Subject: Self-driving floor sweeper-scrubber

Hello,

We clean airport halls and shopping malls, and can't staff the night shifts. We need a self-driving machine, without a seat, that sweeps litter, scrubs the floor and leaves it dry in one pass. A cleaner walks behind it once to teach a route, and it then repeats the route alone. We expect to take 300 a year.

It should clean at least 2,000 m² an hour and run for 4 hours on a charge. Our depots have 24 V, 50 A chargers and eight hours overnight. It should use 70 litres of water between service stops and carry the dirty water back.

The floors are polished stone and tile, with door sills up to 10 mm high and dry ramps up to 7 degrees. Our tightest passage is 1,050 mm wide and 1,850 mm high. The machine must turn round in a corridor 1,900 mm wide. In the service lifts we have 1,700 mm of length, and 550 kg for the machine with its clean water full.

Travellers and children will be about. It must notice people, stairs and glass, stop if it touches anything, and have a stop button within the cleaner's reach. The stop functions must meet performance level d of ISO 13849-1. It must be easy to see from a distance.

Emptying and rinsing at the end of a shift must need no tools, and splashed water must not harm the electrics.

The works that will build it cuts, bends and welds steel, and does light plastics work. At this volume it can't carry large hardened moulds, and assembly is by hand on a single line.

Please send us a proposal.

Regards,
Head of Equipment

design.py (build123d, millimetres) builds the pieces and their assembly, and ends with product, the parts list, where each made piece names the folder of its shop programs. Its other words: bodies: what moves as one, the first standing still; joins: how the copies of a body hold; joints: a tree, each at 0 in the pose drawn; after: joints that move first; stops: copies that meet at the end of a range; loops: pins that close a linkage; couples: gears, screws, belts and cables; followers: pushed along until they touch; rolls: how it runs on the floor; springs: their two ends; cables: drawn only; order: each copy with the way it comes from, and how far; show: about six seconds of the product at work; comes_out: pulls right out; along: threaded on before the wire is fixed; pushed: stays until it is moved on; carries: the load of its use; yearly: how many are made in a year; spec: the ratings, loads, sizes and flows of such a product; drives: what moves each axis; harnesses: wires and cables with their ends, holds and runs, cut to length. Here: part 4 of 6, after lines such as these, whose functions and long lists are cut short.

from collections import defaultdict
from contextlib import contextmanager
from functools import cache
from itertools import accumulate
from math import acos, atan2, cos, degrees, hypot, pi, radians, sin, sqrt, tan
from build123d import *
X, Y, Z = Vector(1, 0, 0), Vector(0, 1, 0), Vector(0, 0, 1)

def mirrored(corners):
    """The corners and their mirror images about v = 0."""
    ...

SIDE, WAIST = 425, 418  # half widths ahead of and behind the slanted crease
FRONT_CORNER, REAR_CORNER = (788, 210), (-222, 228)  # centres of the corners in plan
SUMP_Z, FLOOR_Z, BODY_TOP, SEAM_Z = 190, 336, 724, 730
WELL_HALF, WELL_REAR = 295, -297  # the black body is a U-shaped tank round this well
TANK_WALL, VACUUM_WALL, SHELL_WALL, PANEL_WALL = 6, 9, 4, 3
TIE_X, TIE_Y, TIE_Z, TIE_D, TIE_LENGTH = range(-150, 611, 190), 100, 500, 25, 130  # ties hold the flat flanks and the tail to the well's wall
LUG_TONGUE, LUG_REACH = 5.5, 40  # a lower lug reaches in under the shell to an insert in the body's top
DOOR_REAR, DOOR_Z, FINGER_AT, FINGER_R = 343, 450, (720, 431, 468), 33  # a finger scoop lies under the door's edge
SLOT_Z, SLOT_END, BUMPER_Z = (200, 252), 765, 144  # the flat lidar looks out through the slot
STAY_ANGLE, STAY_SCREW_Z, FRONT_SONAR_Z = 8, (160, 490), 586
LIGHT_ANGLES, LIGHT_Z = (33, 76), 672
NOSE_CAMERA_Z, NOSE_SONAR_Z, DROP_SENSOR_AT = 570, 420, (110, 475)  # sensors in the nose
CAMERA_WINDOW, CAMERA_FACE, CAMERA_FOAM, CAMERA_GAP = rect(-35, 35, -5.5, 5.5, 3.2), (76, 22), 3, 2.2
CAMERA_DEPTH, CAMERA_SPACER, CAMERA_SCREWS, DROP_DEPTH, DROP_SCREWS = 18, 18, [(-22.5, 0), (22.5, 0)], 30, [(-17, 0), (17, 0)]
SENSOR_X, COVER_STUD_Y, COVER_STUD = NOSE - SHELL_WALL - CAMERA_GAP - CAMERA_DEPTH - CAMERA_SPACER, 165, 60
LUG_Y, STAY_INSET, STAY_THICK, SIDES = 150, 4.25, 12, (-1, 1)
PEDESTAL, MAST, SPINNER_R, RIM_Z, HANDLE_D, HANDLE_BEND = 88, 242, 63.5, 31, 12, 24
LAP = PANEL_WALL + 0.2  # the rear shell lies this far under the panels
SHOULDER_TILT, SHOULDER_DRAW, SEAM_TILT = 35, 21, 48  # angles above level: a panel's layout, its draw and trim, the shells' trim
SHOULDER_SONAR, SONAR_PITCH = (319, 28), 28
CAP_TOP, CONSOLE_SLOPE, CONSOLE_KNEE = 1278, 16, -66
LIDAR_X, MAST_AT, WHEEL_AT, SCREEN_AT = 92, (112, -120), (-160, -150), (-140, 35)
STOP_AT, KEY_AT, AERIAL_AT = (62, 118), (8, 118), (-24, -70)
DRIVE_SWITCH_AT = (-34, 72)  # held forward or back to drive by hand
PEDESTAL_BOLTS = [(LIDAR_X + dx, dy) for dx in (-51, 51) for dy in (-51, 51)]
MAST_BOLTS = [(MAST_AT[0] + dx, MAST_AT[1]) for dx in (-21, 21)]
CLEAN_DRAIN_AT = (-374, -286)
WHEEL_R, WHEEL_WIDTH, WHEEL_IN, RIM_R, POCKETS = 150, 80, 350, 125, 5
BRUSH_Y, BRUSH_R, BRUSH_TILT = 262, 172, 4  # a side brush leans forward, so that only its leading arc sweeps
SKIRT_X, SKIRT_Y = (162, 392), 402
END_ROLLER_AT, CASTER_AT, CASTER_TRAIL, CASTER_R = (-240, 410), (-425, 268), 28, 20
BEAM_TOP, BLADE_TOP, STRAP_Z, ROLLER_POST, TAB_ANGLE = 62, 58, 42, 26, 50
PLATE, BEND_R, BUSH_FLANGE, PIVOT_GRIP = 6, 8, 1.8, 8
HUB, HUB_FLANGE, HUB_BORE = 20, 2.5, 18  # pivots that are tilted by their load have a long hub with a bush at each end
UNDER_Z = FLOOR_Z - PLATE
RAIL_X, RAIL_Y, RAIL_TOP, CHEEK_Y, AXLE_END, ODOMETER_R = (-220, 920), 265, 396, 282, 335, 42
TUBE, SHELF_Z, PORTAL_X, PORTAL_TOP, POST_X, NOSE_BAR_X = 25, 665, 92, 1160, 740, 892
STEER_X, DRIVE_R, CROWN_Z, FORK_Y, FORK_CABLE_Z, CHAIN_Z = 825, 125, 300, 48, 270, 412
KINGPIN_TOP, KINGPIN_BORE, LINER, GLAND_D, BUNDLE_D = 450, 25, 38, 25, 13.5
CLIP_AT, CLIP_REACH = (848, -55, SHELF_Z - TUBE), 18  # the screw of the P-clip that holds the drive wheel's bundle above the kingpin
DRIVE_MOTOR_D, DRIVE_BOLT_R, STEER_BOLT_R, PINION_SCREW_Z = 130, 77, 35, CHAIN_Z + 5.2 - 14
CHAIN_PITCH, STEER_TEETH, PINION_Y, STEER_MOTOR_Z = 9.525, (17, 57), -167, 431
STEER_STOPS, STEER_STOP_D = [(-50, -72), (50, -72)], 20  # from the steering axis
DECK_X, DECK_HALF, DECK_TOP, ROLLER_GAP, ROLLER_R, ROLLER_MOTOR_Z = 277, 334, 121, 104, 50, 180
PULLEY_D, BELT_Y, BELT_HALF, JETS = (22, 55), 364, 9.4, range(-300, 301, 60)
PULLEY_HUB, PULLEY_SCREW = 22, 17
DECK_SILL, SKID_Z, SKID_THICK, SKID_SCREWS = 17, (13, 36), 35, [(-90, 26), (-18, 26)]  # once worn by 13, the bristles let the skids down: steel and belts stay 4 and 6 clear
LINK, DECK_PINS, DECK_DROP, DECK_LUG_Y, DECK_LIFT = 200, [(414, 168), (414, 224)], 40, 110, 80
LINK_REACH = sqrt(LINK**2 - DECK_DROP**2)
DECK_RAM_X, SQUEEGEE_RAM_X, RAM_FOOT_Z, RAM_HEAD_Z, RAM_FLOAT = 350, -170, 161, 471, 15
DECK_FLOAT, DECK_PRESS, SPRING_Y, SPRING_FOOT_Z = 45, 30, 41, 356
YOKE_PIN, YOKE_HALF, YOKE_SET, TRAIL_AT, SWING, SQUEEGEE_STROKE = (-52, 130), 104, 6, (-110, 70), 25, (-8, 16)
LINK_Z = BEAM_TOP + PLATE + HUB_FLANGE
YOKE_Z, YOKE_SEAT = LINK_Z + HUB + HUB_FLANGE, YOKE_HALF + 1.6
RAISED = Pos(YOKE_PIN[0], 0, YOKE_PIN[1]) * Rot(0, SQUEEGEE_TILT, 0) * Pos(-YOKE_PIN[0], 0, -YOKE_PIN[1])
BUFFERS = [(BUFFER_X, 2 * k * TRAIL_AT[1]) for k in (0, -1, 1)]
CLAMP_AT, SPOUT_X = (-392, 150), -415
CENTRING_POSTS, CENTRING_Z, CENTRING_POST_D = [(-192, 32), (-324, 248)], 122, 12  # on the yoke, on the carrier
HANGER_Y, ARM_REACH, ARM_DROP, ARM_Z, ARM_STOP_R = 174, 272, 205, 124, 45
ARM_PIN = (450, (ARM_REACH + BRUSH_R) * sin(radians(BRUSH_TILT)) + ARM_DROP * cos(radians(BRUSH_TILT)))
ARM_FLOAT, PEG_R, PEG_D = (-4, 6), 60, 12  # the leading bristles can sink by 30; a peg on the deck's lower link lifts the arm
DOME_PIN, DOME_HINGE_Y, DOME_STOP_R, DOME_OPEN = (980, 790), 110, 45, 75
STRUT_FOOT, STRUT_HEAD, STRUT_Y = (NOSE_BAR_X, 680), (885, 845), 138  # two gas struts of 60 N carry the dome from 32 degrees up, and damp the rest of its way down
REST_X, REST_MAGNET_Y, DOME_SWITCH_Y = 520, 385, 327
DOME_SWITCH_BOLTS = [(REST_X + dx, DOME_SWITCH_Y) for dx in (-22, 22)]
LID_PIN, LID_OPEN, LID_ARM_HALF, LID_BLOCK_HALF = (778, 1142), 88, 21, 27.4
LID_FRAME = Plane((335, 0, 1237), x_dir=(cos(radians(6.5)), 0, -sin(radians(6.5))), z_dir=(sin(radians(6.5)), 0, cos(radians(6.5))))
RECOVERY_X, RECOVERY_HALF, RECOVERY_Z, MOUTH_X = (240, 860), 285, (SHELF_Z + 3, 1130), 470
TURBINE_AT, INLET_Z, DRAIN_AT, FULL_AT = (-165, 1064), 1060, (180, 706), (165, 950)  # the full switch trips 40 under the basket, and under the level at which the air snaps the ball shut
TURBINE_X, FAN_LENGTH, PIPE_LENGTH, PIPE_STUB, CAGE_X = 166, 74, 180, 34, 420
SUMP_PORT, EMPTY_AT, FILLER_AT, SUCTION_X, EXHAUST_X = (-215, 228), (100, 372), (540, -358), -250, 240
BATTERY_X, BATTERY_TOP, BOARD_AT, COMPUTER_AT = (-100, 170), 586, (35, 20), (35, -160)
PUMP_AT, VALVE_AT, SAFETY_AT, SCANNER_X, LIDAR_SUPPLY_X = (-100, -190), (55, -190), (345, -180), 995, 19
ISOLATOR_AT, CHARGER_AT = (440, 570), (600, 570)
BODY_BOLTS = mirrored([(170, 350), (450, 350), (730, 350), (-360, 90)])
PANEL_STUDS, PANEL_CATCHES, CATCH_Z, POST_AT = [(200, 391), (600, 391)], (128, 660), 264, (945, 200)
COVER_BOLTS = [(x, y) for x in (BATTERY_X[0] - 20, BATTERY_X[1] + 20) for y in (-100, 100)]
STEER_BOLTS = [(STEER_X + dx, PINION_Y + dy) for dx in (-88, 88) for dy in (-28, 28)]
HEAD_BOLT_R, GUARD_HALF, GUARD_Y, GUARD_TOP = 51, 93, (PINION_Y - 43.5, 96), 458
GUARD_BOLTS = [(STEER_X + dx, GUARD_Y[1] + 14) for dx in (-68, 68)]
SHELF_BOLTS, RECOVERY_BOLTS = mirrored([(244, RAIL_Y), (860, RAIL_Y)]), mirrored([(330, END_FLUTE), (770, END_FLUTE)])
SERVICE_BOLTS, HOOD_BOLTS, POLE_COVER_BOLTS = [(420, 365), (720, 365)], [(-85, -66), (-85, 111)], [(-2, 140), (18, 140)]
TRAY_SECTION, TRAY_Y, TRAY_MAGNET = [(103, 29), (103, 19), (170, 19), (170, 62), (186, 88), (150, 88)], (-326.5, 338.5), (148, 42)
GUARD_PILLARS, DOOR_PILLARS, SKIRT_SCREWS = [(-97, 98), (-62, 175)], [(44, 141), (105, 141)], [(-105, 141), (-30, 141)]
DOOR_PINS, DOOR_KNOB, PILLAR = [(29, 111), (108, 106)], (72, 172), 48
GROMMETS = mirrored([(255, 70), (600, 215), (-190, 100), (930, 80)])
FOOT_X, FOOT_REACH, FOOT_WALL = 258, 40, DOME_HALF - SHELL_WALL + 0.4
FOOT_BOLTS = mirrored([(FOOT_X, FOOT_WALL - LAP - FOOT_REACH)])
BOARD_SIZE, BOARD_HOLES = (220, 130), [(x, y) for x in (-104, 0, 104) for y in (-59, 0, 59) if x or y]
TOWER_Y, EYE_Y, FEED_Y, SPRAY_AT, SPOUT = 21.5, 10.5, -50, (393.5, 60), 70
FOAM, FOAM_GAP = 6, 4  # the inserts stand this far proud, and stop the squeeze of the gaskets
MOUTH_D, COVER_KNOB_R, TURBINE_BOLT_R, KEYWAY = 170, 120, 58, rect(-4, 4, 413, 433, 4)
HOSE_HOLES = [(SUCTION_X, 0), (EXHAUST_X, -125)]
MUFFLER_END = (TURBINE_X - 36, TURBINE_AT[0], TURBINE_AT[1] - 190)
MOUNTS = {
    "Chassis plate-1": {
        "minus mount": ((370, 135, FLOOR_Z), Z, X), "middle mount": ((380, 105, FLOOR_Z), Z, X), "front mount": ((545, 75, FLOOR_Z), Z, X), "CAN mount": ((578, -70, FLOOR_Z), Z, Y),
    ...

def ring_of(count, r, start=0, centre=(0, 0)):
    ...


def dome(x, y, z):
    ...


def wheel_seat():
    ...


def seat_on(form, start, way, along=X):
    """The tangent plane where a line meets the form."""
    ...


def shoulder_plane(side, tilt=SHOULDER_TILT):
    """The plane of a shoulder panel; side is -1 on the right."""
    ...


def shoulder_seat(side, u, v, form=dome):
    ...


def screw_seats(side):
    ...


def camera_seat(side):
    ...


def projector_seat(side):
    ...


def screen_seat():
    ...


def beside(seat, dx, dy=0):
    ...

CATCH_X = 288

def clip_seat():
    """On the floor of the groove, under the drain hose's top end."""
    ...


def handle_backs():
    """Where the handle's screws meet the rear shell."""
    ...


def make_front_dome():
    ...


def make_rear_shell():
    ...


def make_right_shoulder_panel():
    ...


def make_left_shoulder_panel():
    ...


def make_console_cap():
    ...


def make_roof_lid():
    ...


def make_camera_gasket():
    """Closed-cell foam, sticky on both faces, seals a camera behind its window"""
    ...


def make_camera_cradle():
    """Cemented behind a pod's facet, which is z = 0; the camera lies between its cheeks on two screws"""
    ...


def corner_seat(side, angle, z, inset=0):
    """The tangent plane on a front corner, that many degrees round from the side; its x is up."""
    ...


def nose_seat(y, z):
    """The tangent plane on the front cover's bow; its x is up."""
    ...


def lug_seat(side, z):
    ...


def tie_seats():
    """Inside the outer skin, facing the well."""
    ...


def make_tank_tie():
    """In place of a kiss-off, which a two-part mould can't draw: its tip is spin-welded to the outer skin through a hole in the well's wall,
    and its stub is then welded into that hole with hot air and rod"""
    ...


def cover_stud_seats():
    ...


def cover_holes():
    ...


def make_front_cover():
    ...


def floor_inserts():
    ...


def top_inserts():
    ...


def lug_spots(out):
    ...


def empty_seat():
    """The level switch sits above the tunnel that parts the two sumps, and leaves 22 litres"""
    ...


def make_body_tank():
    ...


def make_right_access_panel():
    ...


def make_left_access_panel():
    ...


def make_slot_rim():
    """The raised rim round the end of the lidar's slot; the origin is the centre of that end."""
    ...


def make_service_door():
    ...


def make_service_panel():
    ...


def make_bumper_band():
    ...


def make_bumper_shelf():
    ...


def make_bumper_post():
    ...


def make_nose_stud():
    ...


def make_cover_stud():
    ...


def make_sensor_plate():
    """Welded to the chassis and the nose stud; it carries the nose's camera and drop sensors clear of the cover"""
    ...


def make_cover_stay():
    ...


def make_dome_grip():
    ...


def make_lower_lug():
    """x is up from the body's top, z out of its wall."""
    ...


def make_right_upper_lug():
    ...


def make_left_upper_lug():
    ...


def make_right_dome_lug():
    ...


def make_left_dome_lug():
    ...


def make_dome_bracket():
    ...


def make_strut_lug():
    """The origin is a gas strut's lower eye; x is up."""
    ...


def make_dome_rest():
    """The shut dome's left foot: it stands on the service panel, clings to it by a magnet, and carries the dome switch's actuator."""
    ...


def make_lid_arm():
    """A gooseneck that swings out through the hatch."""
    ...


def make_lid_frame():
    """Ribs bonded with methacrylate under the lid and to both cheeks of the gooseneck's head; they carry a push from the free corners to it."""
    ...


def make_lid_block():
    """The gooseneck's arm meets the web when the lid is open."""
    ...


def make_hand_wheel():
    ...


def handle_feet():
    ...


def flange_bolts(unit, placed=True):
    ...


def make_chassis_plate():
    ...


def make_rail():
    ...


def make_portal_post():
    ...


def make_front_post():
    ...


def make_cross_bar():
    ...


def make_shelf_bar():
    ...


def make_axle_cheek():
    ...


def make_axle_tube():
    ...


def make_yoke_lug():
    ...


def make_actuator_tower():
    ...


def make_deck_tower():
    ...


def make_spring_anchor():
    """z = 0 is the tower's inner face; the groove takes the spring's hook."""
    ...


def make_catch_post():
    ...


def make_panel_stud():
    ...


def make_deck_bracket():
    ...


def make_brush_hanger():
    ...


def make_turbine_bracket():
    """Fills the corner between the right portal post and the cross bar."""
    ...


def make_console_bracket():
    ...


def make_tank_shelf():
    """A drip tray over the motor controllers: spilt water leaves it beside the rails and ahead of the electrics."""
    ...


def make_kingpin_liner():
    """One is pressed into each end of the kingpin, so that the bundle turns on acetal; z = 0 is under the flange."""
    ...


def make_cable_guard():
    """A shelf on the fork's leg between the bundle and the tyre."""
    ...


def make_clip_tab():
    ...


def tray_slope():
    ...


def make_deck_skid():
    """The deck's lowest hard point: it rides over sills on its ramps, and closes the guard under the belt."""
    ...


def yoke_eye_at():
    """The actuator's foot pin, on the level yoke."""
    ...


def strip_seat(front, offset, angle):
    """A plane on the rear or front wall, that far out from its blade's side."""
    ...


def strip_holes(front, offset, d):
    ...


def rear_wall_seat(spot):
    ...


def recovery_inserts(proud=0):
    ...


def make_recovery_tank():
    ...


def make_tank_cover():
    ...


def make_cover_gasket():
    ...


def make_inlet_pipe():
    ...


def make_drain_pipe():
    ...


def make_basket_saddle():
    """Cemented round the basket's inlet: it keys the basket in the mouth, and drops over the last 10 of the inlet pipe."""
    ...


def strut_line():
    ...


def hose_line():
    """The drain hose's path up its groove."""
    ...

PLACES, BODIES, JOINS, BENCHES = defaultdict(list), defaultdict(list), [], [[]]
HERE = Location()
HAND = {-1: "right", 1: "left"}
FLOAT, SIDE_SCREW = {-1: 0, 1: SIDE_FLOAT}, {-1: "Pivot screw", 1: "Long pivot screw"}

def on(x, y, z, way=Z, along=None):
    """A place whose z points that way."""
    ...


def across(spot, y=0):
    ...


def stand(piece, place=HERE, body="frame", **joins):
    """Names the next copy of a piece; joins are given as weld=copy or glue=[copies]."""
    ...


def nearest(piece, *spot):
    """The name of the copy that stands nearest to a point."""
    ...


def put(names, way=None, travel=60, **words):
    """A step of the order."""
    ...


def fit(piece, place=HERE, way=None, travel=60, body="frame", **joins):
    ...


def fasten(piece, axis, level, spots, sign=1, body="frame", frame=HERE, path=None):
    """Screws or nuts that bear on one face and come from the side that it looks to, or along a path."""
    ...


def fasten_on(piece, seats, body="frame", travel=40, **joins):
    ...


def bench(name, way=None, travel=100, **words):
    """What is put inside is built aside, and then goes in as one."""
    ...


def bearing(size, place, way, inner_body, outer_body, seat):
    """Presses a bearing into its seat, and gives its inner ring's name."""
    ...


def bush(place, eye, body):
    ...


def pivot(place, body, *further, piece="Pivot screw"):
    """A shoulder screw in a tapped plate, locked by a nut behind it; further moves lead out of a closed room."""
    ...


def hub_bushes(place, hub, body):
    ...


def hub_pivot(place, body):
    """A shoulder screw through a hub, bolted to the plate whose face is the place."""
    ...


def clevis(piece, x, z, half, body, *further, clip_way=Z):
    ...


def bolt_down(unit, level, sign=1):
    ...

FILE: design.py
def weld_chassis():
    plate = fit("Chassis plate")
    rails = [fit("Rail", Pos(RAIL_X[0], s * RAIL_Y, (FLOOR_Z + RAIL_TOP) / 2), Z, weld=plate) for s in SIDES]
    doubler = fit("Steering doubler", Pos(STEER_X, 0), -Z, weld=plate)
    for x, y in STEER_STOPS:
        fit("Steering stop", Pos(STEER_X + x, y), -Z, weld=doubler)
    outside = lambda s, y, x=0, z=0: Pos(x, y if s > 0 else -y - PLATE, z)
    cheeks = [fit("Axle cheek", outside(s, CHEEK_Y), -Z, weld=plate) for s in SIDES]
    axle = fit("Axle tube", on(0, -AXLE_END, WHEEL_R, Y), Y, 700, weld=cheeks)
    for s in SIDES:
        fit("Stub axle", on(0, s * WHEEL_IN, WHEEL_R, Y * s), Y * s, weld=axle)
        fit("Yoke lug", outside(s, YOKE_SEAT + BUSH_FLANGE + FLOAT[s]), -X, weld=axle)
        fit("Deck bracket", outside(s, DECK_LUG_Y), -Z, weld=plate)
        fit("Brush hanger", outside(s, HANGER_Y), -Z, weld=plate)
        fasten_on("Cover stay", [corner_seat(s, STAY_ANGLE, 0, STAY_INSET)], weld=plate)
        fit("Actuator tower", outside(s, TOWER_Y, SQUEEGEE_RAM_X, FLOOR_Z), Z, weld=plate)
        tower = fit("Deck tower", outside(s, TOWER_Y, DECK_RAM_X, FLOOR_Z), Z, weld=plate)
        fit("Spring anchor", on(DECK_RAM_X, s * TOWER_Y, SPRING_FOOT_Z, Y * s), Y * s, weld=tower)
        for x, y in PANEL_STUDS:
            fit("Panel stud", on(x, s * y, UNDER_Z, -Z), -Z, weld=plate)
        for x in PANEL_CATCHES:
            fit("Catch post", outside(s, SIDE - 49 - PLATE, x), -Z, weld=plate)
    bars, portal = [], []
    for s, rail in zip(SIDES, rails):
        portal.append(fit("Portal post", on(PORTAL_X, s * RAIL_Y, RAIL_TOP, X), Z, weld=rail))
        post = fit("Front post", on(POST_X, s * RAIL_Y, RAIL_TOP, X), Z, weld=rail)
        bars.append(fit("Shelf bar", Pos(PORTAL_X + TUBE / 2, s * RAIL_Y, SHELF_Z - TUBE / 2), Y * s, weld=[portal[-1], post]))
        put([stand("Rivet nut", Pos(x, y, SHELF_Z), crimp=bars[-1]) for x, y in SHELF_BOLTS if y * s > 0], Z, 20)  # set after the coat; rim and bulge aren't drawn
    top = fit("Cross bar", on(PORTAL_X, TUBE / 2 - RAIL_Y, PORTAL_TOP - TUBE / 2, Z, Y), Z, weld=portal)
    nose = fit("Cross bar", on(NOSE_BAR_X, TUBE / 2 - RAIL_Y, SHELF_Z - TUBE / 2, Z, Y), Z, weld=bars)
    fit("Console bracket", HERE, Z, weld=top)
    fit("Turbine bracket", Pos(TURBINE_X - FAN_LENGTH, 0), X, weld=[top, portal[0]])
    stud = fit("Nose stud", on(NOSE_BAR_X + TUBE / 2, 0, SHELF_Z - TUBE / 2, X), X, weld=nose)
    fit("Sensor plate", Pos(SENSOR_X, 0), X, weld=[plate, stud])
    fit("Clip tab", Pos(*CLIP_AT), -Z, weld=nose)
    for s, seat in zip(SIDES, cover_stud_seats()):
        fit("Cover stud", seat.offset(-SHELL_WALL - COVER_STUD), -Z, weld=plate)
        fit("Dome bracket", outside(s, DOME_HINGE_Y), Z, weld=nose)
        fit("Strut lug", on(*across(STRUT_FOOT, s * STRUT_Y), Y * s, Z), Z, weld=nose)


def build_steering():
    axis, pinion = Pos(STEER_X, 0, 0), Pos(STEER_X, PINION_Y, 0)
    past_the_nose = [[0, 0, 100], [-130, 0, 0], [0, 0, 350]]
    with bench("steering head", path=past_the_nose):
        housing = fit("Steering housing", axis)
        rings = [bearing(6008, axis * Pos(0, 0, 324), -Z, "fork", "frame", housing)]
        fit("Kingpin spacer", axis * Pos(0, 0, 339), Z, 80, "fork")
        rings.append(bearing(6008, axis * Pos(0, 0, 395), Z, "fork", "frame", housing))
    fasten("Cap screw M8x25", "z", 346, ring_of(4, HEAD_BOLT_R, 45), frame=axis)
    with bench("fork", -Z, 320):
        crown = fit("Fork crown", axis, body="fork")
        kingpin = fit("Kingpin", axis, Z, body="fork", weld=crown, press=rings)
        leg = fit("Fork leg", axis, -Z, body="fork", weld=crown)
        fit("Cable guard", axis * Pos(0, 0, 2 * DRIVE_R + 5), -Y, body="fork", weld=leg)
        for z, out in ((CROWN_Z, -Z), (KINGPIN_TOP, Z)):
            put([stand("Kingpin liner", axis * on(0, 0, z, out), "fork", press=kingpin)], path=[list(out * (LINER + 2)), [100, 0, 0]])
        fit("Cable gland", axis * on(0, FORK_Y + 12, FORK_CABLE_Z, Y), Y, 20, "fork")
        put([stand("Drive motor", axis * on(0, 0, DRIVE_R, Y), "fork"), stand("Drive wheel", axis * on(0, 0, DRIVE_R, Y), "drive wheel")], -Y, 220)
        fasten("Cap screw M8x20", "y", FORK_Y + 12, ring_of(6, DRIVE_BOLT_R, 0, (0, DRIVE_R)), 1, "fork", axis)
    fit("Kingpin key", axis, X, 20, "fork")
    put([stand("Steering sprocket", axis * Pos(0, 0, CHAIN_Z), "fork")], path=past_the_nose)
    fit("Kingpin nut", axis * Pos(0, 0, CHAIN_Z + 25), Z, 20, "fork")
    with bench("steering drive", Z):
        bracket = fit("Steering bracket", pinion)
        fit("Chain guard end", axis, -Y, weld=bracket)
        put([stand("Steering motor", pinion * Pos(0, 0, STEER_MOTOR_Z)), stand("Steering motor shaft", pinion * on(0, 0, STEER_MOTOR_Z, Z, Y), "steering pinion")], Z)
        fasten("Cap screw M6x12", "z", STEER_MOTOR_Z - 4, ring_of(4, STEER_BOLT_R, 45), -1, frame=pinion)
        fit("Steering pinion", pinion * on(0, 0, CHAIN_Z + 5.2, -Z, Y), -Z, 110, "steering pinion")  # teeth next to the gearbox
        fasten("Set screw M5x8", "y", 17, [(0, PINION_SCREW_Z)], 1, "steering pinion", pinion)
    fasten("Cap screw M6x10", "z", FLOOR_Z + 4, STEER_BOLTS)
    put([stand("Steering chain", axis * on(0, 0, CHAIN_Z, Z, -Y))], in_place="wound")
    with bench("chain guard", path=[[0, 0, 2], [0, 85, 0], [0, 0, 150], [-100, 0, 0], [0, 0, 250]]):
        guard = fit("Chain guard", axis)
        for s in SIDES:
            fit("Chain guard side", axis * Pos(GUARD_HALF if s > 0 else -GUARD_HALF - 1.5, 0), X * s, weld=guard)
        fit("Grommet", axis * Pos(0, 0, GUARD_TOP + 1.5), Z, 20, press=guard)
    fasten("Cap screw M6x8", "z", FLOOR_Z + 1.5, GUARD_BOLTS)
    fit("P-clip", Pos(*CLIP_AT), Z)
    fasten("Cap screw M6x8", "z", CLIP_AT[2] + 2, [CLIP_AT[:2]])


def roller_bearings(seat, housing, roller):
    """Gives the names of the two inner rings."""
    out = seat.z_axis.direction
    first = bearing(6002, seat * Pos(0, 0, -22), -out, roller, "deck", housing)
    fit("Roller spacer", seat * Pos(0, 0, -13), out, body=roller)
    return [first, bearing(6002, seat * Pos(0, 0, -3), out, roller, "deck", housing)]


def build_deck():
    ends = {"rear": Pos(DECK_X, 0, 0), "front": Pos(DECK_X, 0, 0) * Rot(0, 0, 180)}
    face, half = -DECK_HALF - PLATE, ROLLER_GAP / 2
    housing = fit("Deck housing", ends["rear"], body="deck")
    beam = fit("Deck beam", on(DECK_RAM_X, -DECK_HALF, DECK_TOP + 10, Z, Y), Z, body="deck", weld=housing)
    with bench("spray bar", X):
        bar = fit("Spray bar", Pos(SPRAY_AT[0], 0, SPRAY_AT[1]), body="deck", weld=housing)
        fit("Feed nipple", Pos(SPRAY_AT[0], FEED_Y, SPRAY_AT[1] + 6), Z, body="deck", weld=bar)
    sides = {name: fit(piece, ends[name], -ends[name].y_axis.direction, body="deck", weld=[housing, beam, bar]) for name, piece in zip(ends, ("Deck side", "Left deck side"))}
    fit("Tray guide", HERE, -Z, body="deck", weld=list(sides.values()))
    for s in SIDES:
        fit("Deck web", Pos(0, DECK_LUG_Y if s > 0 else -DECK_LUG_Y - PLATE), Z, body="deck", weld=beam)
        fit("Deck lug", Pos(DECK_RAM_X, EYE_Y if s > 0 else -EYE_Y - PLATE, DECK_TOP + 20), Z, body="deck", weld=beam)
    for name, end in ends.items():
        for piece, level, spots in (("Guard pillar", face, GUARD_PILLARS), ("Door pin", -DECK_HALF, DOOR_PINS)):
            for x, z in spots:
                fit(piece, end * on(x, level, z, -Y), -end.y_axis.direction, body="deck", weld=sides[name])
    for name, end in ends.items():
        roller, rotor, out = f"{name} roller", f"{name} rotor", -end.y_axis.direction
        seat, motor = end * on(-half, face, ROLLER_R, -Y), end * on(0, -DECK_HALF, ROLLER_MOTOR_Z, Y)
        with bench(f"{name} drive hub", out):
            hub = fit("Roller bearing housing", seat, body="deck")
            rings = roller_bearings(seat, hub, roller)
            fit("Drive shaft", seat, -out, 80, roller, press=rings)
        fasten("Cap screw M5x12", "y", face - 6, ring_of(3, 28, 0, (-half, ROLLER_R)), -1, "deck", end)
        put([stand("Roller motor", motor, "deck"), stand("Roller motor shaft", motor, rotor)], path=[list(out * -60), [0, 0, 130]])
        fasten("Cap screw M6x16", "y", face, ring_of(4, 36, 45, (0, ROLLER_MOTOR_Z)), -1, "deck", end)
        for piece, x, z, flat, body in (("Roller pulley", -half, ROLLER_R, 6.5, roller), ("Motor pulley", 0, ROLLER_MOTOR_Z, 5, rotor)):
            fit(piece, end * on(x, -BELT_Y, z, -Y), out, body=body)
            fasten("Set screw M5x8", "x", x + flat + 8, [(-BELT_Y - PULLEY_SCREW, z)], 1, body, end)
        put([stand("Roller belt", end * on(-half, -BELT_Y, ROLLER_R, -Y, Vector(half, 0, ROLLER_MOTOR_Z - ROLLER_R)), "deck")], in_place="wound")
        with bench(f"{name} guard", out):
            guard = fit("Belt guard", end, body="deck")
            for piece in ("Inner belt shroud", "Outer belt shroud"):
                fit(piece, end, -out, body="deck", weld=guard)
            with bench(f"{name} skid", -out):
                skid = fit("Deck skid", end, body="deck")
                put([stand("Shell insert", end * on(x, face - PILLAR, z, -Y), "deck", press=skid) for x, z in SKID_SCREWS], out, 15)
            fasten("Button screw M5x8", "y", face - PILLAR - 2, SKID_SCREWS, -1, "deck", end)
        fasten("Button screw M6x12", "y", face - PILLAR - 2, GUARD_PILLARS, -1, "deck", end)
    for name, end, skirt in zip(ends, reversed(ends.values()), ("Left skirt", "Right skirt")):
        roller, out, seat = f"{name} roller", -end.y_axis.direction, end * on(half, face, ROLLER_R, -Y)
        fit("Roller brush", end * on(half, 0, ROLLER_R, -Y), out, 760, roller)
        with bench(f"{name} idler", out):
            door = fit("Idler plate", end, body="deck")
            for x, z in DOOR_PILLARS:
                fit("Guard pillar", end * on(x, face - PLATE, z, -Y), out, body="deck", weld=door)
            hub = fit("Roller bearing housing", seat * Pos(0, 0, PLATE), out, body="deck")
            fasten("Cap screw M5x12", "y", face - PLATE - 6, ring_of(3, 28, 0, (half, ROLLER_R)), -1, "deck", end)
            rings = roller_bearings(seat * Pos(0, 0, PLATE), hub, roller)
            shaft = fit("Idler shaft", seat, -out, 60, roller, press=rings)
            fit("Idler circlip", seat * Pos(0, 0, 12.05), out, 15, roller, snap=shaft)
            for piece in ("Skirt bar", skirt, "Skirt strip"):
                fit(piece, end, out, body="deck")
            for piece, spots in (("Button screw M6x20", DOOR_PILLARS), ("Button screw M6x12", SKIRT_SCREWS)):
                fasten(piece, "y", -SKIRT_Y - 2, spots, -1, "deck", end)
        fasten("Cover knob", "y", face - PLATE, [DOOR_KNOB], -1, "deck", end)
    (x, z), (far, near) = TRAY_MAGNET, TRAY_Y
    fit("Tray magnet", on(x, -DECK_HALF, z, Y), Y, 700, "deck", glue=sides["rear"])
    with bench("tray", Y, 760):
        tray = fit("Debris tray", body="tray")
        back = fit("Tray back", on(TRAY_SECTION[0][0], 0, TRAY_SECTION[0][1], tray_slope().cross(Y), tray_slope()), Z, body="tray", weld=tray)
        caps = [fit("Tray end", Pos(0, y), Y * s, body="tray", weld=[tray, back]) for s, y in zip(SIDES, (far - 1.5, near))]
        fit("Tray handle", on(SKIRT_X[0] - 3, near + 1.5, 44, -X), Y, body="tray", weld=caps[1])
        fit("Tray magnet", on(x, far - 1.5, z, -Y), -Y, body="tray", glue=caps[0])


def hang_deck():
    face, rise = DECK_LUG_Y + PLATE, Vector(LINK_REACH, 0, DECK_DROP)
    for body, (x, z) in zip(("upper arms", "lower arms"), DECK_PINS[::-1]):
        with bench(body, -Z, 200):
            tube = fit("Torsion tube", on(x + LINK_REACH / 2, -face - BUSH_FLANGE, z + DECK_DROP / 2, Y), body=body)
            links = [fit("Lift link", on(x, s * (face + BUSH_FLANGE + FLOAT[s]), z, Y * s, rise), Y * s, body=body, weld=tube) for s in SIDES]
            if body == "lower arms":
                for s, link in zip(SIDES, links):
                    fit("Lift peg", on(*(Vector(x, s * (face + BUSH_FLANGE + FLOAT[s] + PLATE), z) + rise * (1 - PEG_R / LINK)), Y * s), Y * s, body=body, weld=link)
            for s, link in zip(SIDES, links):
                for k in (0, 1):
                    bush(on(x + k * LINK_REACH, s * (face + FLOAT[s]), z + k * DECK_DROP, Y * s), link, body)
        for s in SIDES:
            pivot(on(x + LINK_REACH, s * face, z + DECK_DROP, Y * s), "frame", piece=SIDE_SCREW[s])
    with bench("deck", -Z, 250):
        build_deck()
    for s in SIDES:
        for x, z in DECK_PINS:
            pivot(on(x, s * face, z, Y * s), "deck", [50, 0, 0], [0, 0, -300], piece=SIDE_SCREW[s])


def hang_side_brushes():
    leaning = Pos(ARM_PIN[0], 0, ARM_PIN[1]) * Rot(0, BRUSH_TILT, 0)
    up = leaning.z_axis.direction
    for s, hand in HAND.items():
        arm, brush, pin = f"{hand} brush arm", f"{hand} brush", on(ARM_PIN[0], s * (HANGER_Y + PLATE), ARM_PIN[1], Y * s)
        centre = leaning * Pos(ARM_REACH, s * BRUSH_Y, -ARM_DROP)
        with bench(arm, Y * s, 30):
            plate = fit(arm.capitalize(), leaning, body=arm)
            hub_bushes(pin, fit("Arm hub", pin * Pos(0, 0, HUB_FLANGE), Y * s, body=arm, weld=plate), arm)
            put([stand("Brush motor", centre * Pos(0, 0, ARM_Z + PLATE), arm), stand("Brush motor shaft", centre * Pos(0, 0, ARM_Z + PLATE), brush)], up, 110)
            fasten("Cap screw M5x12", "z", ARM_Z, ring_of(4, 26, 45), -1, arm, centre)
        hub_pivot(pin, "frame")
        pivot(Pos(ARM_STOP_R, 0) * pin, "frame", piece="Long pivot screw")
        fit("Side brush", centre, -up, 80, brush)
        fasten("Cap screw M6x16", "z", 88, [(0, 0)], -1, brush, centre)


def hang_squeegee_linkage():
    (x, y), hinge = TRAIL_AT, {s: on(YOKE_PIN[0], s * YOKE_SEAT, YOKE_PIN[1], Y * s) for s in SIDES}
    for k, s in enumerate(SIDES, 1):
        bush(hinge[s] * Pos(0, 0, FLOAT[s]), f"Yoke lug-{k}", "frame")
    with bench("squeegee linkage", -Z, 150):
        yoke = fit("Squeegee yoke", RAISED, body="yoke")
        for s in SIDES:
            fit("Yoke eye", RAISED * Pos(yoke_eye_at().X, EYE_Y if s > 0 else -EYE_Y - PLATE, YOKE_Z + PLATE), Z, body="yoke", weld=yoke)
        fasten_on("Yoke post", [Plane(RAISED * Pos(*spot, YOKE_Z + PLATE)) for spot in mirrored(CENTRING_POSTS[:1])], "yoke", weld=yoke)
        fasten("Swing buffer", "z", YOKE_Z, BUFFERS, -1, "yoke", RAISED)
        fasten("Lock nut", "z", YOKE_Z + PLATE, BUFFERS, 1, "yoke", RAISED)
        for s, hand in HAND.items():
            body = f"{hand} link"
            with bench(body, -Z):
                link = fit("Trailing link", RAISED * on(x, s * y, LINK_Z, Z, -X), body=body)
                for end in (x, x - LINK):
                    hub_bushes(RAISED * on(end, s * y, YOKE_Z, -Z), link, body)
            hub_pivot(RAISED * on(x, s * y, YOKE_Z, -Z), "yoke")
        with bench("carrier", path=[[0, 0, -5], [-150, 0, 0]]):
            carrier = fit("Squeegee carrier", RAISED, body="squeegee")
            fasten_on("Carrier post", [Plane(RAISED * Pos(*spot, BEAM_TOP + PLATE)) for spot in mirrored(CENTRING_POSTS[1:])], "squeegee", weld=carrier)
        for s in SIDES:
            hub_pivot(RAISED * on(x - LINK, s * y, BEAM_TOP + PLATE), "squeegee")
        for s in SIDES:
            start, end = (Vector(u, s * v, CENTRING_Z) for u, v in CENTRING_POSTS)
            way = (end - start).normalized()
            fit("Centring spring", RAISED * on(*(start + way * CENTRING_POST_D / 2), way, Z), Z, body="yoke")
    for s, pin in hinge.items():
        fit("Washer M8", pin * Pos(0, 0, YOKE_HALF - YOKE_SEAT), -Z, 150, "yoke")
        fit(SIDE_SCREW[s], pin, Y * s, 30, "yoke")
        fit("Thin nut", pin * on(0, 0, YOKE_HALF - YOKE_SEAT - PLATE, -Z), Y * -s, 10, "yoke")


def pin_actuators():
    for name, x, toward, body, further in (("deck", DECK_RAM_X, -X, "deck", [[110, 0, 0], [0, 0, -300]]), ("squeegee", SQUEEGEE_RAM_X, X, "yoke", [])):
        place = on(x, 0, RAM_HEAD_Z, Z, toward)
        put([stand("Actuator case", place, f"{name} actuator"), stand("Actuator rod", place, f"{name} rod")], Z, 340)
        clevis("Foot pin", x, RAM_FOOT_Z, EYE_Y + PLATE, body, *further)
    clevis("Head pin", SQUEEGEE_RAM_X, RAM_HEAD_Z, TOWER_Y + PLATE, "squeegee actuator")
    pin = fit("Spring pin", on(DECK_RAM_X, 0, RAM_HEAD_Z, Y), -Y, 100, "deck actuator")
    for s in SIDES:
        fit("E-clip", on(DECK_RAM_X, s * (TOWER_Y + PLATE + 0.52), RAM_HEAD_Z, Y * s, -Z), Z, 20, "deck actuator", snap=pin)
        fit("Deck spring", Pos(DECK_RAM_X, s * SPRING_Y, SPRING_FOOT_Z + 5), Y * s)


def mount_squeegee():
    up, ahead, raised = RAISED.z_axis.direction, RAISED.x_axis.direction, lambda seat: Plane(RAISED * seat.location)
    with bench("squeegee", -ahead, 300):
        beam = fit("Squeegee beam", RAISED, body="squeegee")
        for wall in ("Rear wall", "Front wall"):
            fit(wall, RAISED, -up, body="squeegee", weld=beam)
        outlet = RAISED * Pos(SPOUT_X, 0, BEAM_TOP) * Rot(0, 45, 0)
        spout = fit("Spout", outlet, up, body="squeegee", weld=beam)
        for s in SIDES:
            fit("Roller post", RAISED * Pos(END_ROLLER_AT[0], s * END_ROLLER_AT[1], BEAM_TOP), up, body="squeegee", weld=beam)
            fit("Beam tab", raised(strip_seat(False, 6.3, s * TAB_ANGLE)), -up, body="squeegee", weld=beam)
        fasten_on("Hose cuff", [Plane(outlet).offset(SPOUT)], "squeegee", press=spout)
        fasten("Cap screw M8x25", "z", BLADE_TOP, mirrored([CLAMP_AT]), -1, "squeegee", RAISED)
        for front, name in ((False, "Rear"), (True, "Front")):
            fit(f"{name} blade", RAISED, -up, 70, "squeegee")
            fit(f"{name} strap", RAISED, -up, 70, "squeegee")
            fasten_on("Button screw M5x12", [raised(seat) for _, seat in strip_holes(front, 6, 5)], "squeegee")
        for s, hand in HAND.items():
            post, caster = RAISED * Pos(END_ROLLER_AT[0], s * END_ROLLER_AT[1], BEAM_TOP + ROLLER_POST), RAISED * Pos(CASTER_AT[0], s * CASTER_AT[1])
            fit("End roller", post * Pos(0, 0, 0.1), up, body=f"{hand} end roller")
            fit("Roller washer", post * Pos(0, 0, 22.1), up, body=f"{hand} end roller")
            fit("Roller screw", post, up, body="squeegee")
            with bench(f"{hand} caster", -up):
                put([stand("Caster stem", caster, "squeegee"), stand("Caster fork", caster, f"{hand} swivel"), stand("Caster wheel", caster * on(-CASTER_TRAIL, 0, CASTER_R, Y), f"{hand} caster")])
                fit("Thin nut", caster * on(0, 0, BLADE_TOP, -Z), up, body="squeegee")
            fit("Caster knob", caster * Pos(0, 0, BEAM_TOP), up, body="squeegee")
    fasten("Clamp knob", "z", BEAM_TOP + PLATE, mirrored([CLAMP_AT]), 1, "squeegee", RAISED)


def mount_rear_wheels():
    for s, hand in HAND.items():
        body, out, hub = f"{hand} wheel", Y * s, on(0, s * WHEEL_IN, WHEEL_R, Y * s, Vector(cos(radians(100)), 0, sin(radians(100))))
        fit("Odometer", on(0, s * (WHEEL_IN + 1), WHEEL_R + ODOMETER_R, -out), -out, 100)
        put([stand("Sensor nut", on(0, s * CHEEK_Y, WHEEL_R + ODOMETER_R, -out))], path=[list(out * -30), [45, 0, 0], [0, 0, -300]])
        with bench(body, out):
            centre = fit("Wheel centre", hub, body=body)
            fit("Tyre", hub, out, 100, body, glue=centre)
            bearing(6205, hub * Pos(0, 0, 2), -out, "frame", body, centre)
            fit("Bearing spacer", hub * Pos(0, 0, 17), out, 80)
            bearing(6205, hub * Pos(0, 0, 47), out, "frame", body, centre)
            fit("Pole ring", hub * Pos(0, 0, 2), -out, body=body, glue=centre)
        fit("Axle washer", hub * Pos(0, 0, 62), out)
        fit("Cap screw M10x20", hub * Pos(0, 0, 65), out)
        with bench(f"{hand} hub cap", out):
            fit("Hub cap", hub, body=body, press=centre)
            fit("Cap seal", hub * Pos(0, 0, 71.35), -out, 15, body)


def mount_electrics():
    fit("Battery", HERE, Z, 300)
    with bench("control tray", Z, 300):
        cover = fit("Battery cover")
        fit("Battery cover leg", HERE, X, weld=cover)
        put([stand("Clinch nut M5", on(*s, BATTERY_TOP, -Z), press=cover) for s in flange_bolts("Computer") + HOOD_BOLTS + POLE_COVER_BOLTS], -Z, 20)
        spots = [(BOARD_AT[0] + x, BOARD_AT[1] + y) for x, y in BOARD_HOLES]
        put([stand("Standoff", Pos(*s, BATTERY_TOP), press=cover) for s in spots], -Z, 20)
        for y in (-160, 110):
            fit("Battery pad", Pos(sum(BATTERY_X) / 2, y, BATTERY_TOP), -Z, 20, glue=cover)
        fit("Vehicle board", Pos(*BOARD_AT, BATTERY_TOP + 10), Z)
        fasten("Cap screw M3x6", "z", BATTERY_TOP + 11.6, spots)
        bolt_down("Computer", BATTERY_TOP + 2)
    fasten("Cap screw M6x10", "z", FLOOR_Z + 2, COVER_BOLTS)
    for unit in ("Drive controller", "Cleaning controller", "Safety controller", "Converter", "Contactor", "Main fuse", "Control fuse"):
        bolt_down(unit, FLOOR_Z)


def mount_body():
    with bench("body", Z, 1150):
        tank = fit("Body tank")
        fasten_on("Tank tie", tie_seats(), travel=TIE_LENGTH, weld=tank)
        fasten_on("Tank insert", floor_inserts() + top_inserts(), press=tank)
        fit("Level switch", empty_seat(), X, 70, press=tank)
        fit("Filler valve", Pos(*FILLER_AT, BODY_TOP), Z, 140, press=tank)
        for spot in mirrored([CLEAN_DRAIN_AT]):
            fit("Drain cap", on(*spot, SUMP_Z, -Z), -Z, press=tank)
        for s, spot in zip(SIDES, lug_spots(15)):
            lug = fit("Lower lug", lug_seat(s, BODY_TOP), Z)
            fit("Shell insert", Pos(*spot, BODY_TOP + LUG_TONGUE), Z, press=lug)
        fasten("Washer M8", "z", BODY_TOP + LUG_TONGUE, lug_spots(-LUG_REACH))
        fasten("Cap screw M8x20", "z", BODY_TOP + LUG_TONGUE + 1.6, lug_spots(-LUG_REACH))
    for x, y in BODY_BOLTS:
        fasten("Body washer", "z", UNDER_Z, [(x, y)], -1, path=[[0, 0, -12], [0, y, 0] if x > 0 else [x, 0, 0]])
    fasten("Pivot screw", "z", FLOOR_Z, BODY_BOLTS, -1)  # their shoulders seat on the inserts and slide in the slots
    fit("Water filter", on(SUMP_PORT[0], -WELL_HALF, SUMP_PORT[1], Y), Y, 70, press=tank)
    with bench("service panel", Y, 180):
        panel = fit("Service panel")
        for piece, (x, z) in (("Isolator", ISOLATOR_AT), ("Charge socket", CHARGER_AT)):
            fit(piece, on(x, 300, z, Y), -Y)
            fit("Panel nut M22", on(x, 302, z, Y), Y)
        for x in (480, 660):
            fit("Door catch", Pos(x, SIDE - 21.5, DOOR_Z + 2), Z, glue=panel)
        put([stand("Clinch nut M5", on(*spot, BODY_TOP - 2, -Z), press=panel) for spot in DOME_SWITCH_BOLTS], -Z, 20)
        fit("Dome switch", Pos(REST_X, DOME_SWITCH_Y, BODY_TOP), Z)
        fasten("Cap screw M5x16", "z", BODY_TOP + 11, DOME_SWITCH_BOLTS)
    fasten("Cap screw M8x16", "z", DOOR_Z + 2, SERVICE_BOLTS)


def mount_recovery_tank():
    mouth, intake = Pos(MOUTH_X, 0, RECOVERY_Z[1]), rear_wall_seat(TURBINE_AT)
    turbine = fit("Turbine", intake.offset(RECOVERY_X[0] - TURBINE_X), X, 130)
    fasten("Cap screw M6x16", "x", TURBINE_X - FAN_LENGTH - PLATE, ring_of(3, TURBINE_BOLT_R, 90, TURBINE_AT), -1)
    fit("Hose cuff", on(*MUFFLER_END, -Z), -Z, 30, press=turbine)
    with bench("recovery tank", Z, 650):
        tank = fit("Recovery tank")
        inlet, outlet = (fit("Inlet pipe", seat.offset(PIPE_STUB - PIPE_LENGTH), -X, 200, weld=tank) for seat in (rear_wall_seat((0, INLET_Z)), intake))  # welded with hot air and rod
        fit("Drain pipe", rear_wall_seat(DRAIN_AT).offset(-VACUUM_WALL), -X, weld=tank)
        fasten_on("Tank insert", recovery_inserts(FOAM_GAP), press=tank)
        fit("Level switch", rear_wall_seat(FULL_AT), -X, 80, press=tank)
        with bench("float valve", path=[[MOUTH_X - CAGE_X, 0, 0], [0, -TURBINE_AT[0], 0], [0, 0, 220]]):
            cage = fit("Float cage", Pos(CAGE_X, *TURBINE_AT), press=outlet)
            fit("Demister", Pos(CAGE_X, *TURBINE_AT), -Z, 100, press=cage)
        put([stand("Hose clamp", on(CAGE_X - 53, *TURBINE_AT, X), clamp=cage)], in_place="opened")
        fasten_on("Hose cuff", [rear_wall_seat((0, INLET_Z)).offset(PIPE_STUB)], press=inlet)
        with bench("basket", Z, 160):
            fit("Basket saddle", mouth, -X, glue=fit("Debris basket", mouth, rests=tank))
        fit("Cover gasket", mouth, Z)
        fit("Tank cover", mouth * Pos(0, 0, FOAM_GAP), Z)
        fasten("Cover knob", "z", FOAM_GAP + 8, ring_of(4, COVER_KNOB_R, 45), frame=mouth)
        fit("Tank shelf", HERE, -Z)
        fasten("Shelf washer", "z", SHELF_Z, RECOVERY_BOLTS, -1)
        fasten("Pivot screw", "z", RECOVERY_Z[0], RECOVERY_BOLTS, -1)
    fasten("Cap screw M6x12", "z", RECOVERY_Z[0], SHELF_BOLTS)
    put([stand("Air sleeve", intake.offset(11), press=[outlet, turbine])], in_place="threaded")


def cover_electrics():
    way_in = [[0, 0, 30], [-150, 0, 0], [0, 0, 700]]
    for piece, screws, level, spots in (("Pole cover", "Button screw M5x10", 6, POLE_COVER_BOLTS), ("Board hood", "Button screw M5x8", 4, HOOD_BOLTS)):
        put([stand(piece)], path=way_in)
        fasten(screws, "z", BATTERY_TOP + level, spots, path=way_in)


def hang_drain_hose():
    """Its plugged end is clipped above the highest water, and is taken down to empty the tank."""
    hose = put([stand("Drain hose", press="Drain pipe-1")], in_place="threaded")[0]  # a straight hose, drawn as it is laid
    put([stand("Hose clamp", rear_wall_seat(DRAIN_AT).offset(16), clamp=hose)], in_place="opened")
    below, top = hose_line()[-2:]
    fasten_on("Drain plug", [Plane(top, z_dir=top - below)], press=hose)


def fit_camera(window, wall, way=None):
    """Gives the plane of the camera's back."""
    seat = window.offset(-wall - CAMERA_GAP)
    fit("Camera gasket", seat, seat.z_dir, 20, glue=fit("Depth camera", seat, way, 40))
    return seat.offset(-CAMERA_DEPTH)


def mount_nose_sensors():
    window = nose_seat(0, NOSE_CAMERA_Z)
    fasten("Camera spacer", "x", SENSOR_X, [(0, NOSE_CAMERA_Z + u) for u, _ in CAMERA_SCREWS])
    back = fit_camera(window, SHELL_WALL, X)  # upright: from 600 ahead it sees all from the floor to 1140 high
    fasten("Cap screw M3x25", "z", -CAMERA_SPACER - 3, CAMERA_SCREWS, -1, frame=back.location)
    for s in SIDES:
        place = on(SENSOR_X + DROP_DEPTH, s * DROP_SENSOR_AT[0], DROP_SENSOR_AT[1], X)
        fit("Drop sensor", place, X)
        fasten("Cap screw M3x8", "z", -DROP_DEPTH - 3, DROP_SCREWS, -1, frame=place)


def mount_front():
    for spot in mirrored([POST_AT]):
        fit("Bumper post", Pos(*spot, SLOT_Z[0]), -Z)
        fasten("Cap screw M8x16", "z", FLOOR_Z, [spot])
    with bench("bumper", path=[[0, 0, -60], [300, 0, 0]]):
        band = fit("Bumper band")
        shelf = fit("Bumper shelf", HERE, Z, weld=band)
        for s in SIDES:
            fit("Slot baffle", on(0, 0, SLOT_Z[0] + 30, Z * s), Z, weld=shelf)
        fit("Safety edge", HERE, X, glue=band)
        fit("Flat lidar", Pos(SCANNER_X, 0, SLOT_Z[0]), Z)
        fasten("Cap screw M5x10", "z", SLOT_Z[0] - 4, mirrored([(SCANNER_X, 16)]), -1)
    fasten("Cap screw M8x16", "z", SLOT_Z[0] - 4, mirrored([POST_AT]), -1)
    with bench("front cover", X, 260):
        cover = fit("Front cover")
        for s in SIDES:
            fasten_on("Front sonar", [corner_seat(s, 11, FRONT_SONAR_Z)], glue=cover)
            out = corner_seat(s, sum(LIGHT_ANGLES) / 2, 0).z_dir
            fit("Light strip", on(FRONT_CORNER[0], s * FRONT_CORNER[1], LIGHT_Z, Z, out), out, glue=cover)
        fasten_on("Front sonar", [nose_seat(0, NOSE_SONAR_Z)], glue=cover)
    band_seats, cover_seats = ([corner_seat(s, STAY_ANGLE, z) for s in SIDES] for z in STAY_SCREW_Z)
    cover_seats += [cover_holes()[0][1], *cover_stud_seats()]
    fasten_on("Washer M6", cover_seats)
    fasten_on("Button screw M6x12", band_seats + [seat.offset(1.6) for seat in cover_seats])
    for s, hand in HAND.items():
        catches = [fit("Door catch", on(x, s * (SIDE - 26), CATCH_Z, Z, Y), Y * s, glue=nearest("Catch post", x, s * SIDE, 0)) for x in PANEL_CATCHES]
        with bench(f"{hand} access panel", Y * s):
            panel = fit(f"{hand.capitalize()} access panel", magnet=catches)
            fit("Slot rim", on(SLOT_END, s * SIDE, sum(SLOT_Z) / 2, Y * s), Y * s, weld=panel)
    fit("Service door", HERE, Y, magnet=["Door catch-1", "Door catch-2"])

def mount_shoulder(s):
    hand = HAND[s]
    with bench(f"{hand} shoulder", shoulder_plane(s, 15).z_dir):
        panel = fit(f"{hand.capitalize()} shoulder panel", shoulder_plane(s, SHOULDER_DRAW))
        fasten_on("Side sonar", [shoulder_seat(s, *SHOULDER_SONAR)], glue=panel)
        fasten_on("Projector", [projector_seat(s)], glue=panel)
        window = beside(camera_seat(s), -1, 1.5 * s)  # the middle of the slanted window's clear opening
        with bench(f"{hand} camera", -window.z_dir, 60):
            back = fit_camera(window, PANEL_WALL)
            fit("Camera cradle", window.offset(-PANEL_WALL), -window.z_dir, 40, glue=panel)
            fasten("Cap screw M3x8", "z", -4, CAMERA_SCREWS, -1, frame=back.location)
    fasten_on("Button screw M5x10", screw_seats(s), travel=20)


def mount_roof():
    with bench("rear shell", path=[[-70, 0, 70], [0, 0, 520]]):
        shell = fit("Rear shell")
        for s, hand in HAND.items():
            fit("Shell foot", on(FOOT_X, s * (FOOT_WALL - LAP), BODY_TOP, Z, X * s), Y * -s, glue=shell)
            fit(f"{hand.capitalize()} upper lug", HERE, -X, glue=shell)
            fasten_on("Shell insert", [seat.offset(-LAP) for seat in screw_seats(s)], press=shell)
        fasten_on("Shell insert", [clip_seat()], press=shell)
        fasten_on("Hose clip", [clip_seat()])
        fasten_on("Button screw M5x8", [clip_seat().offset(0.8)])
    hang_drain_hose()
    fasten("Cap screw M8x16", "z", BODY_TOP + 3, FOOT_BOLTS)
    fasten("Cap screw M5x16", "z", BODY_TOP + LUG_TONGUE + 8, lug_spots(15))
    mount_shoulder(1)
    fasten_on("Foot washer", [foot.offset(-1.5) for foot in handle_feet()])
    fit("Grab handle", HERE, shoulder_plane(1, 60).z_dir)
    for back in handle_backs():
        for piece, depth in (("Handle washer", 0.9), ("Button screw M6x20", 2.9)):
            put([stand(piece, -back.offset(-SHELL_WALL - depth))], path=[list(back.z_dir * -40), [0, -160, 0], [0, 0, 300]])
    under = CAP_TOP - PANEL_WALL
    with bench("console", Z, 120):
        cap = fit("Console cap")
        for piece, spot, size in (("Stop button", STOP_AT, 22), ("Key switch", KEY_AT, 22), ("Drive switch", DRIVE_SWITCH_AT, 22), ("Aerial", AERIAL_AT, 12)):
            fit(piece, Pos(*spot, CAP_TOP), Z)
            fit(f"Panel nut M{size}", on(*spot, under, -Z), -Z)
        fasten_on("Touchscreen", [screen_seat()], glue=cap)
        seat, up = wheel_seat().location, wheel_seat().z_dir
        fit("Encoder washer", seat * Pos(0, 0, -PANEL_WALL - 2.1), -up)
        put([stand("Wheel encoder", seat), stand("Wheel encoder shaft", seat, "hand wheel")], -up)
        fit("Encoder washer", seat, up)
        fit("Panel nut M20", seat * Pos(0, 0, 2), up)
        wheel = fit("Hand wheel", seat, up, body="hand wheel")
        fit("Cap screw M5x12", seat * Pos(0, 0, 28), up, body="hand wheel")
        fit("Spinner insert", seat * Pos(SPINNER_R, 0, 41), up, body="hand wheel", glue=wheel)
        put([stand("Spinner stem", seat * Pos(SPINNER_R, 0, 41), "hand wheel"), stand("Spinner knob", seat * Pos(SPINNER_R, 0, 41), "spinner")], up)
    with bench("lidar", Z):
        fit("Lidar pedestal", Pos(LIDAR_X, 0, CAP_TOP))
        put([stand(piece, Pos(LIDAR_X, 0, CAP_TOP + PEDESTAL)) for piece in ("Lidar", "Lidar window")], Z)
        fasten("Cap screw M5x12", "z", CAP_TOP + PEDESTAL - 6, ring_of(3, 40, 0, (LIDAR_X, 0)), -1)
    fasten("Cap screw M6x16", "z", under - 4, PEDESTAL_BOLTS, -1)
    with bench("beacon", Z):
        top = CAP_TOP + MAST
        mast = fit("Mast", Pos(*MAST_AT, CAP_TOP))
        fit("Mast foot", Pos(*MAST_AT, CAP_TOP), -Z, weld=mast)
        fit("Beacon dish", Pos(*MAST_AT, top - 6), Z, weld=mast)
        put([stand(piece, Pos(*MAST_AT, top)) for piece in ("Beacon base", "Beacon bezel", "Beacon lens")], Z)
        fasten("Button screw M5x12", "z", top - 6, ring_of(3, 32, 0, MAST_AT), -1)
    fasten("Cap screw M6x16", "z", under - 4, MAST_BOLTS, -1)
    mount_shoulder(-1)
    put([stand("Roof gutter", glue=[shell, cap])], in_place="threaded")


def hang_front_dome():
    pins = {s: on(DOME_PIN[0], s * (DOME_HINGE_Y + PLATE), DOME_PIN[1], Y * s) for s in SIDES}
    with bench("front dome", Z, 560):
        shell = fit("Front dome", body="front dome")
        fit("Dome grip", HERE, -Z, body="front dome", glue=shell)
        for s, hand in HAND.items():
            lug = fit(f"{hand.capitalize()} dome lug", HERE, -X, body="front dome", glue=shell)
            bush(pins[s], lug, "front dome")
            fit("Lug insert", on(*across(STRUT_HEAD, s * STRUT_Y), Y * s), Y * s, 20, "front dome", press=lug)
        rest = fit("Dome rest", HERE, -Y, body="front dome", glue=shell)
        fit("Rest magnet", Pos(REST_X, REST_MAGNET_Y, BODY_TOP + 0.2), -Z, body="front dome", glue=rest)
        fit("Switch actuator", Pos(REST_X, DOME_SWITCH_Y + 21.9, BODY_TOP + 2), -Y, body="front dome", glue=rest)
        with bench("lid hinge", -Z):
            fit("Lid block", body="front dome", glue=shell)
            arm = fit("Lid arm", HERE, -Z, body="roof lid")
            clevis("Head pin", *LID_PIN, TOWER_Y + PLATE, "front dome", clip_way=-Z)
        catch = -seat_on(dome, Vector(CATCH_X, 0, 1300), -Z)  # about 15 N keep the lid shut while the open dome stands it on end
        fasten_on("Dome magnet", [catch.offset(SHELL_WALL + 0.1)], "front dome", glue=shell)
        with bench("lid", Z):
            lid = fit("Roof lid", body="roof lid", glue=arm)
            fit("Lid frame", LID_FRAME, -Z, body="roof lid", glue=[lid, arm])
            fasten_on("Lid magnet", [catch.offset(-0.4)], "roof lid", glue=lid)
    for s in SIDES:
        for place in (Pos(-DOME_STOP_R, 0) * pins[s], pins[s]):
            pivot(place, "frame", [0, 0, -90], [200, 0, 0])
    for s, hand in HAND.items():
        foot, head = (on(*across(eye, s * STRUT_Y), Y * s, strut_line()) for eye in (STRUT_FOOT, STRUT_HEAD))
        way_in = [[0, 32 * s, 0], [45, 0, 0], [0, 0, -150], [200, 0, 0]]
        put([stand("Strut rod", foot, f"{hand} strut rod"), stand("Strut tube", head, f"{hand} strut tube")], path=way_in)
        for place, body in ((foot, "frame"), (head, "front dome")):
            put([stand("Pivot screw", place, body)], path=way_in)


weld_chassis()
put([stand("Grommet", Pos(*spot, FLOOR_Z), press="Chassis plate-1") for spot in GROMMETS], Z, 20)
put([stand("Hose grommet", Pos(*spot, FLOOR_Z), press="Chassis plate-1") for spot in HOSE_HOLES], Z, 20)
bolt_down("Pump", UNDER_Z, -1)
bolt_down("Water valve", UNDER_Z, -1)
build_steering()
hang_deck()
hang_side_brushes()
mount_electrics()
mount_nose_sensors()
hang_squeegee_linkage()
pin_actuators()
mount_squeegee()
TIE_MOUNTS = {name: fit("Tie mount", on(*spot, out, along), out, 15, glue=host) for host, mounts in MOUNTS.items() for name, (spot, out, along) in mounts.items()}
mount_body()
mount_rear_wheels()
mount_recovery_tank()
cover_electrics()
mount_roof()
hang_front_dome()
mount_front()


def copies(piece, shape):
    return [place * shape for place in PLACES[piece]]


if __name__ == "__main__":
    assembly = Compound(children=[
        *copies("Front dome", make_front_dome()),  # Front dome
        *copies("Rear shell", make_rear_shell()),  # Rear shell
        *copies("Right shoulder panel", make_right_shoulder_panel()),  # Right shoulder panel
        *copies("Left shoulder panel", make_left_shoulder_panel()),  # Left shoulder panel
        *copies("Console cap", make_console_cap()),  # Console cap
        *copies("Roof lid", make_roof_lid()),  # Roof lid
        *copies("Front cover", make_front_cover()),  # Front cover
        *copies("Dome grip", make_dome_grip()),  # Dome grip
        *copies("Lower lug", make_lower_lug()),  # Lower lug
        *copies("Right upper lug", make_right_upper_lug()),  # Right upper lug
        *copies("Left upper lug", make_left_upper_lug()),  # Left upper lug
        *copies("Right dome lug", make_right_dome_lug()),  # Right dome lug
        *copies("Left dome lug", make_left_dome_lug()),  # Left dome lug
        *copies("Lid arm", make_lid_arm()),  # Lid arm
        *copies("Lid block", make_lid_block()),  # Lid block
        *copies("Lid frame", make_lid_frame()),  # Lid frame
        *copies("Dome rest", make_dome_rest()),  # Dome rest
        *copies("Camera cradle", make_camera_cradle()),  # Camera cradle
        *copies("Basket saddle", make_basket_saddle()),  # Basket saddle
        *copies("Deck skid", make_deck_skid()),  # Deck skid
        *copies("Hand wheel", make_hand_wheel()),  # Hand wheel
        *copies("Body tank", make_body_tank()),  # Body tank
        *copies("Tank tie", make_tank_tie()),  # Tank tie
        *copies("Recovery tank", make_recovery_tank()),  # Recovery tank
        *copies("Inlet pipe", make_inlet_pipe()),  # Inlet pipe
        *copies("Drain pipe", make_drain_pipe()),  # Drain pipe
        *copies("Tank cover", make_tank_cover()),  # Tank cover
        *copies("Cover gasket", make_cover_gasket()),  # Cover gasket
        *copies("Camera gasket", make_camera_gasket()),  # Camera gasket
        *copies("Right access panel", make_right_access_panel()),  # Right access panel
        *copies("Left access panel", make_left_access_panel()),  # Left access panel
        *copies("Slot rim", make_slot_rim()),  # Slot rim
        *copies("Service door", make_service_door()),  # Service door
        *copies("Service panel", make_service_panel()),  # Service panel
        *copies("Bumper band", make_bumper_band()),  # Bumper band
        *copies("Bumper shelf", make_bumper_shelf()),  # Bumper shelf
        *copies("Bumper post", make_bumper_post()),  # Bumper post
        *copies("Chassis plate", make_chassis_plate()),  # Chassis plate
        *copies("Rail", make_rail()),  # Rail
        *copies("Axle cheek", make_axle_cheek()),  # Axle cheek
        *copies("Axle tube", make_axle_tube()),  # Axle tube
        *copies("Yoke lug", make_yoke_lug()),  # Yoke lug
        *copies("Deck bracket", make_deck_bracket()),  # Deck bracket
        *copies("Brush hanger", make_brush_hanger()),  # Brush hanger
        *copies("Cover stay", make_cover_stay()),  # Cover stay
        *copies("Actuator tower", make_actuator_tower()),  # Actuator tower
        *copies("Deck tower", make_deck_tower()),  # Deck tower
        *copies("Spring anchor", make_spring_anchor()),  # Spring anchor
        *copies("Catch post", make_catch_post()),  # Catch post
        *copies("Panel stud", make_panel_stud()),  # Panel stud
        *copies("Turbine bracket", make_turbine_bracket()),  # Turbine bracket
        *copies("Portal post", make_portal_post()),  # Portal post
        *copies("Front post", make_front_post()),  # Front post
        *copies("Shelf bar", make_shelf_bar()),  # Shelf bar
        *copies("Cross bar", make_cross_bar()),  # Cross bar
        *copies("Console bracket", make_console_bracket()),  # Console bracket
        *copies("Nose stud", make_nose_stud()),  # Nose stud
        *copies("Dome bracket", make_dome_bracket()),  # Dome bracket
        *copies("Strut lug", make_strut_lug()),  # Strut lug
        *copies("Sensor plate", make_sensor_plate()),  # Sensor plate
        *copies("Cover stud", make_cover_stud()),  # Cover stud
        *copies("Clip tab", make_clip_tab()),  # Clip tab
        *copies("Cable guard", make_cable_guard()),  # Cable guard
        *copies("Kingpin liner", make_kingpin_liner()),  # Kingpin liner
        *copies("Tank shelf", make_tank_shelf()),  # Tank shelf
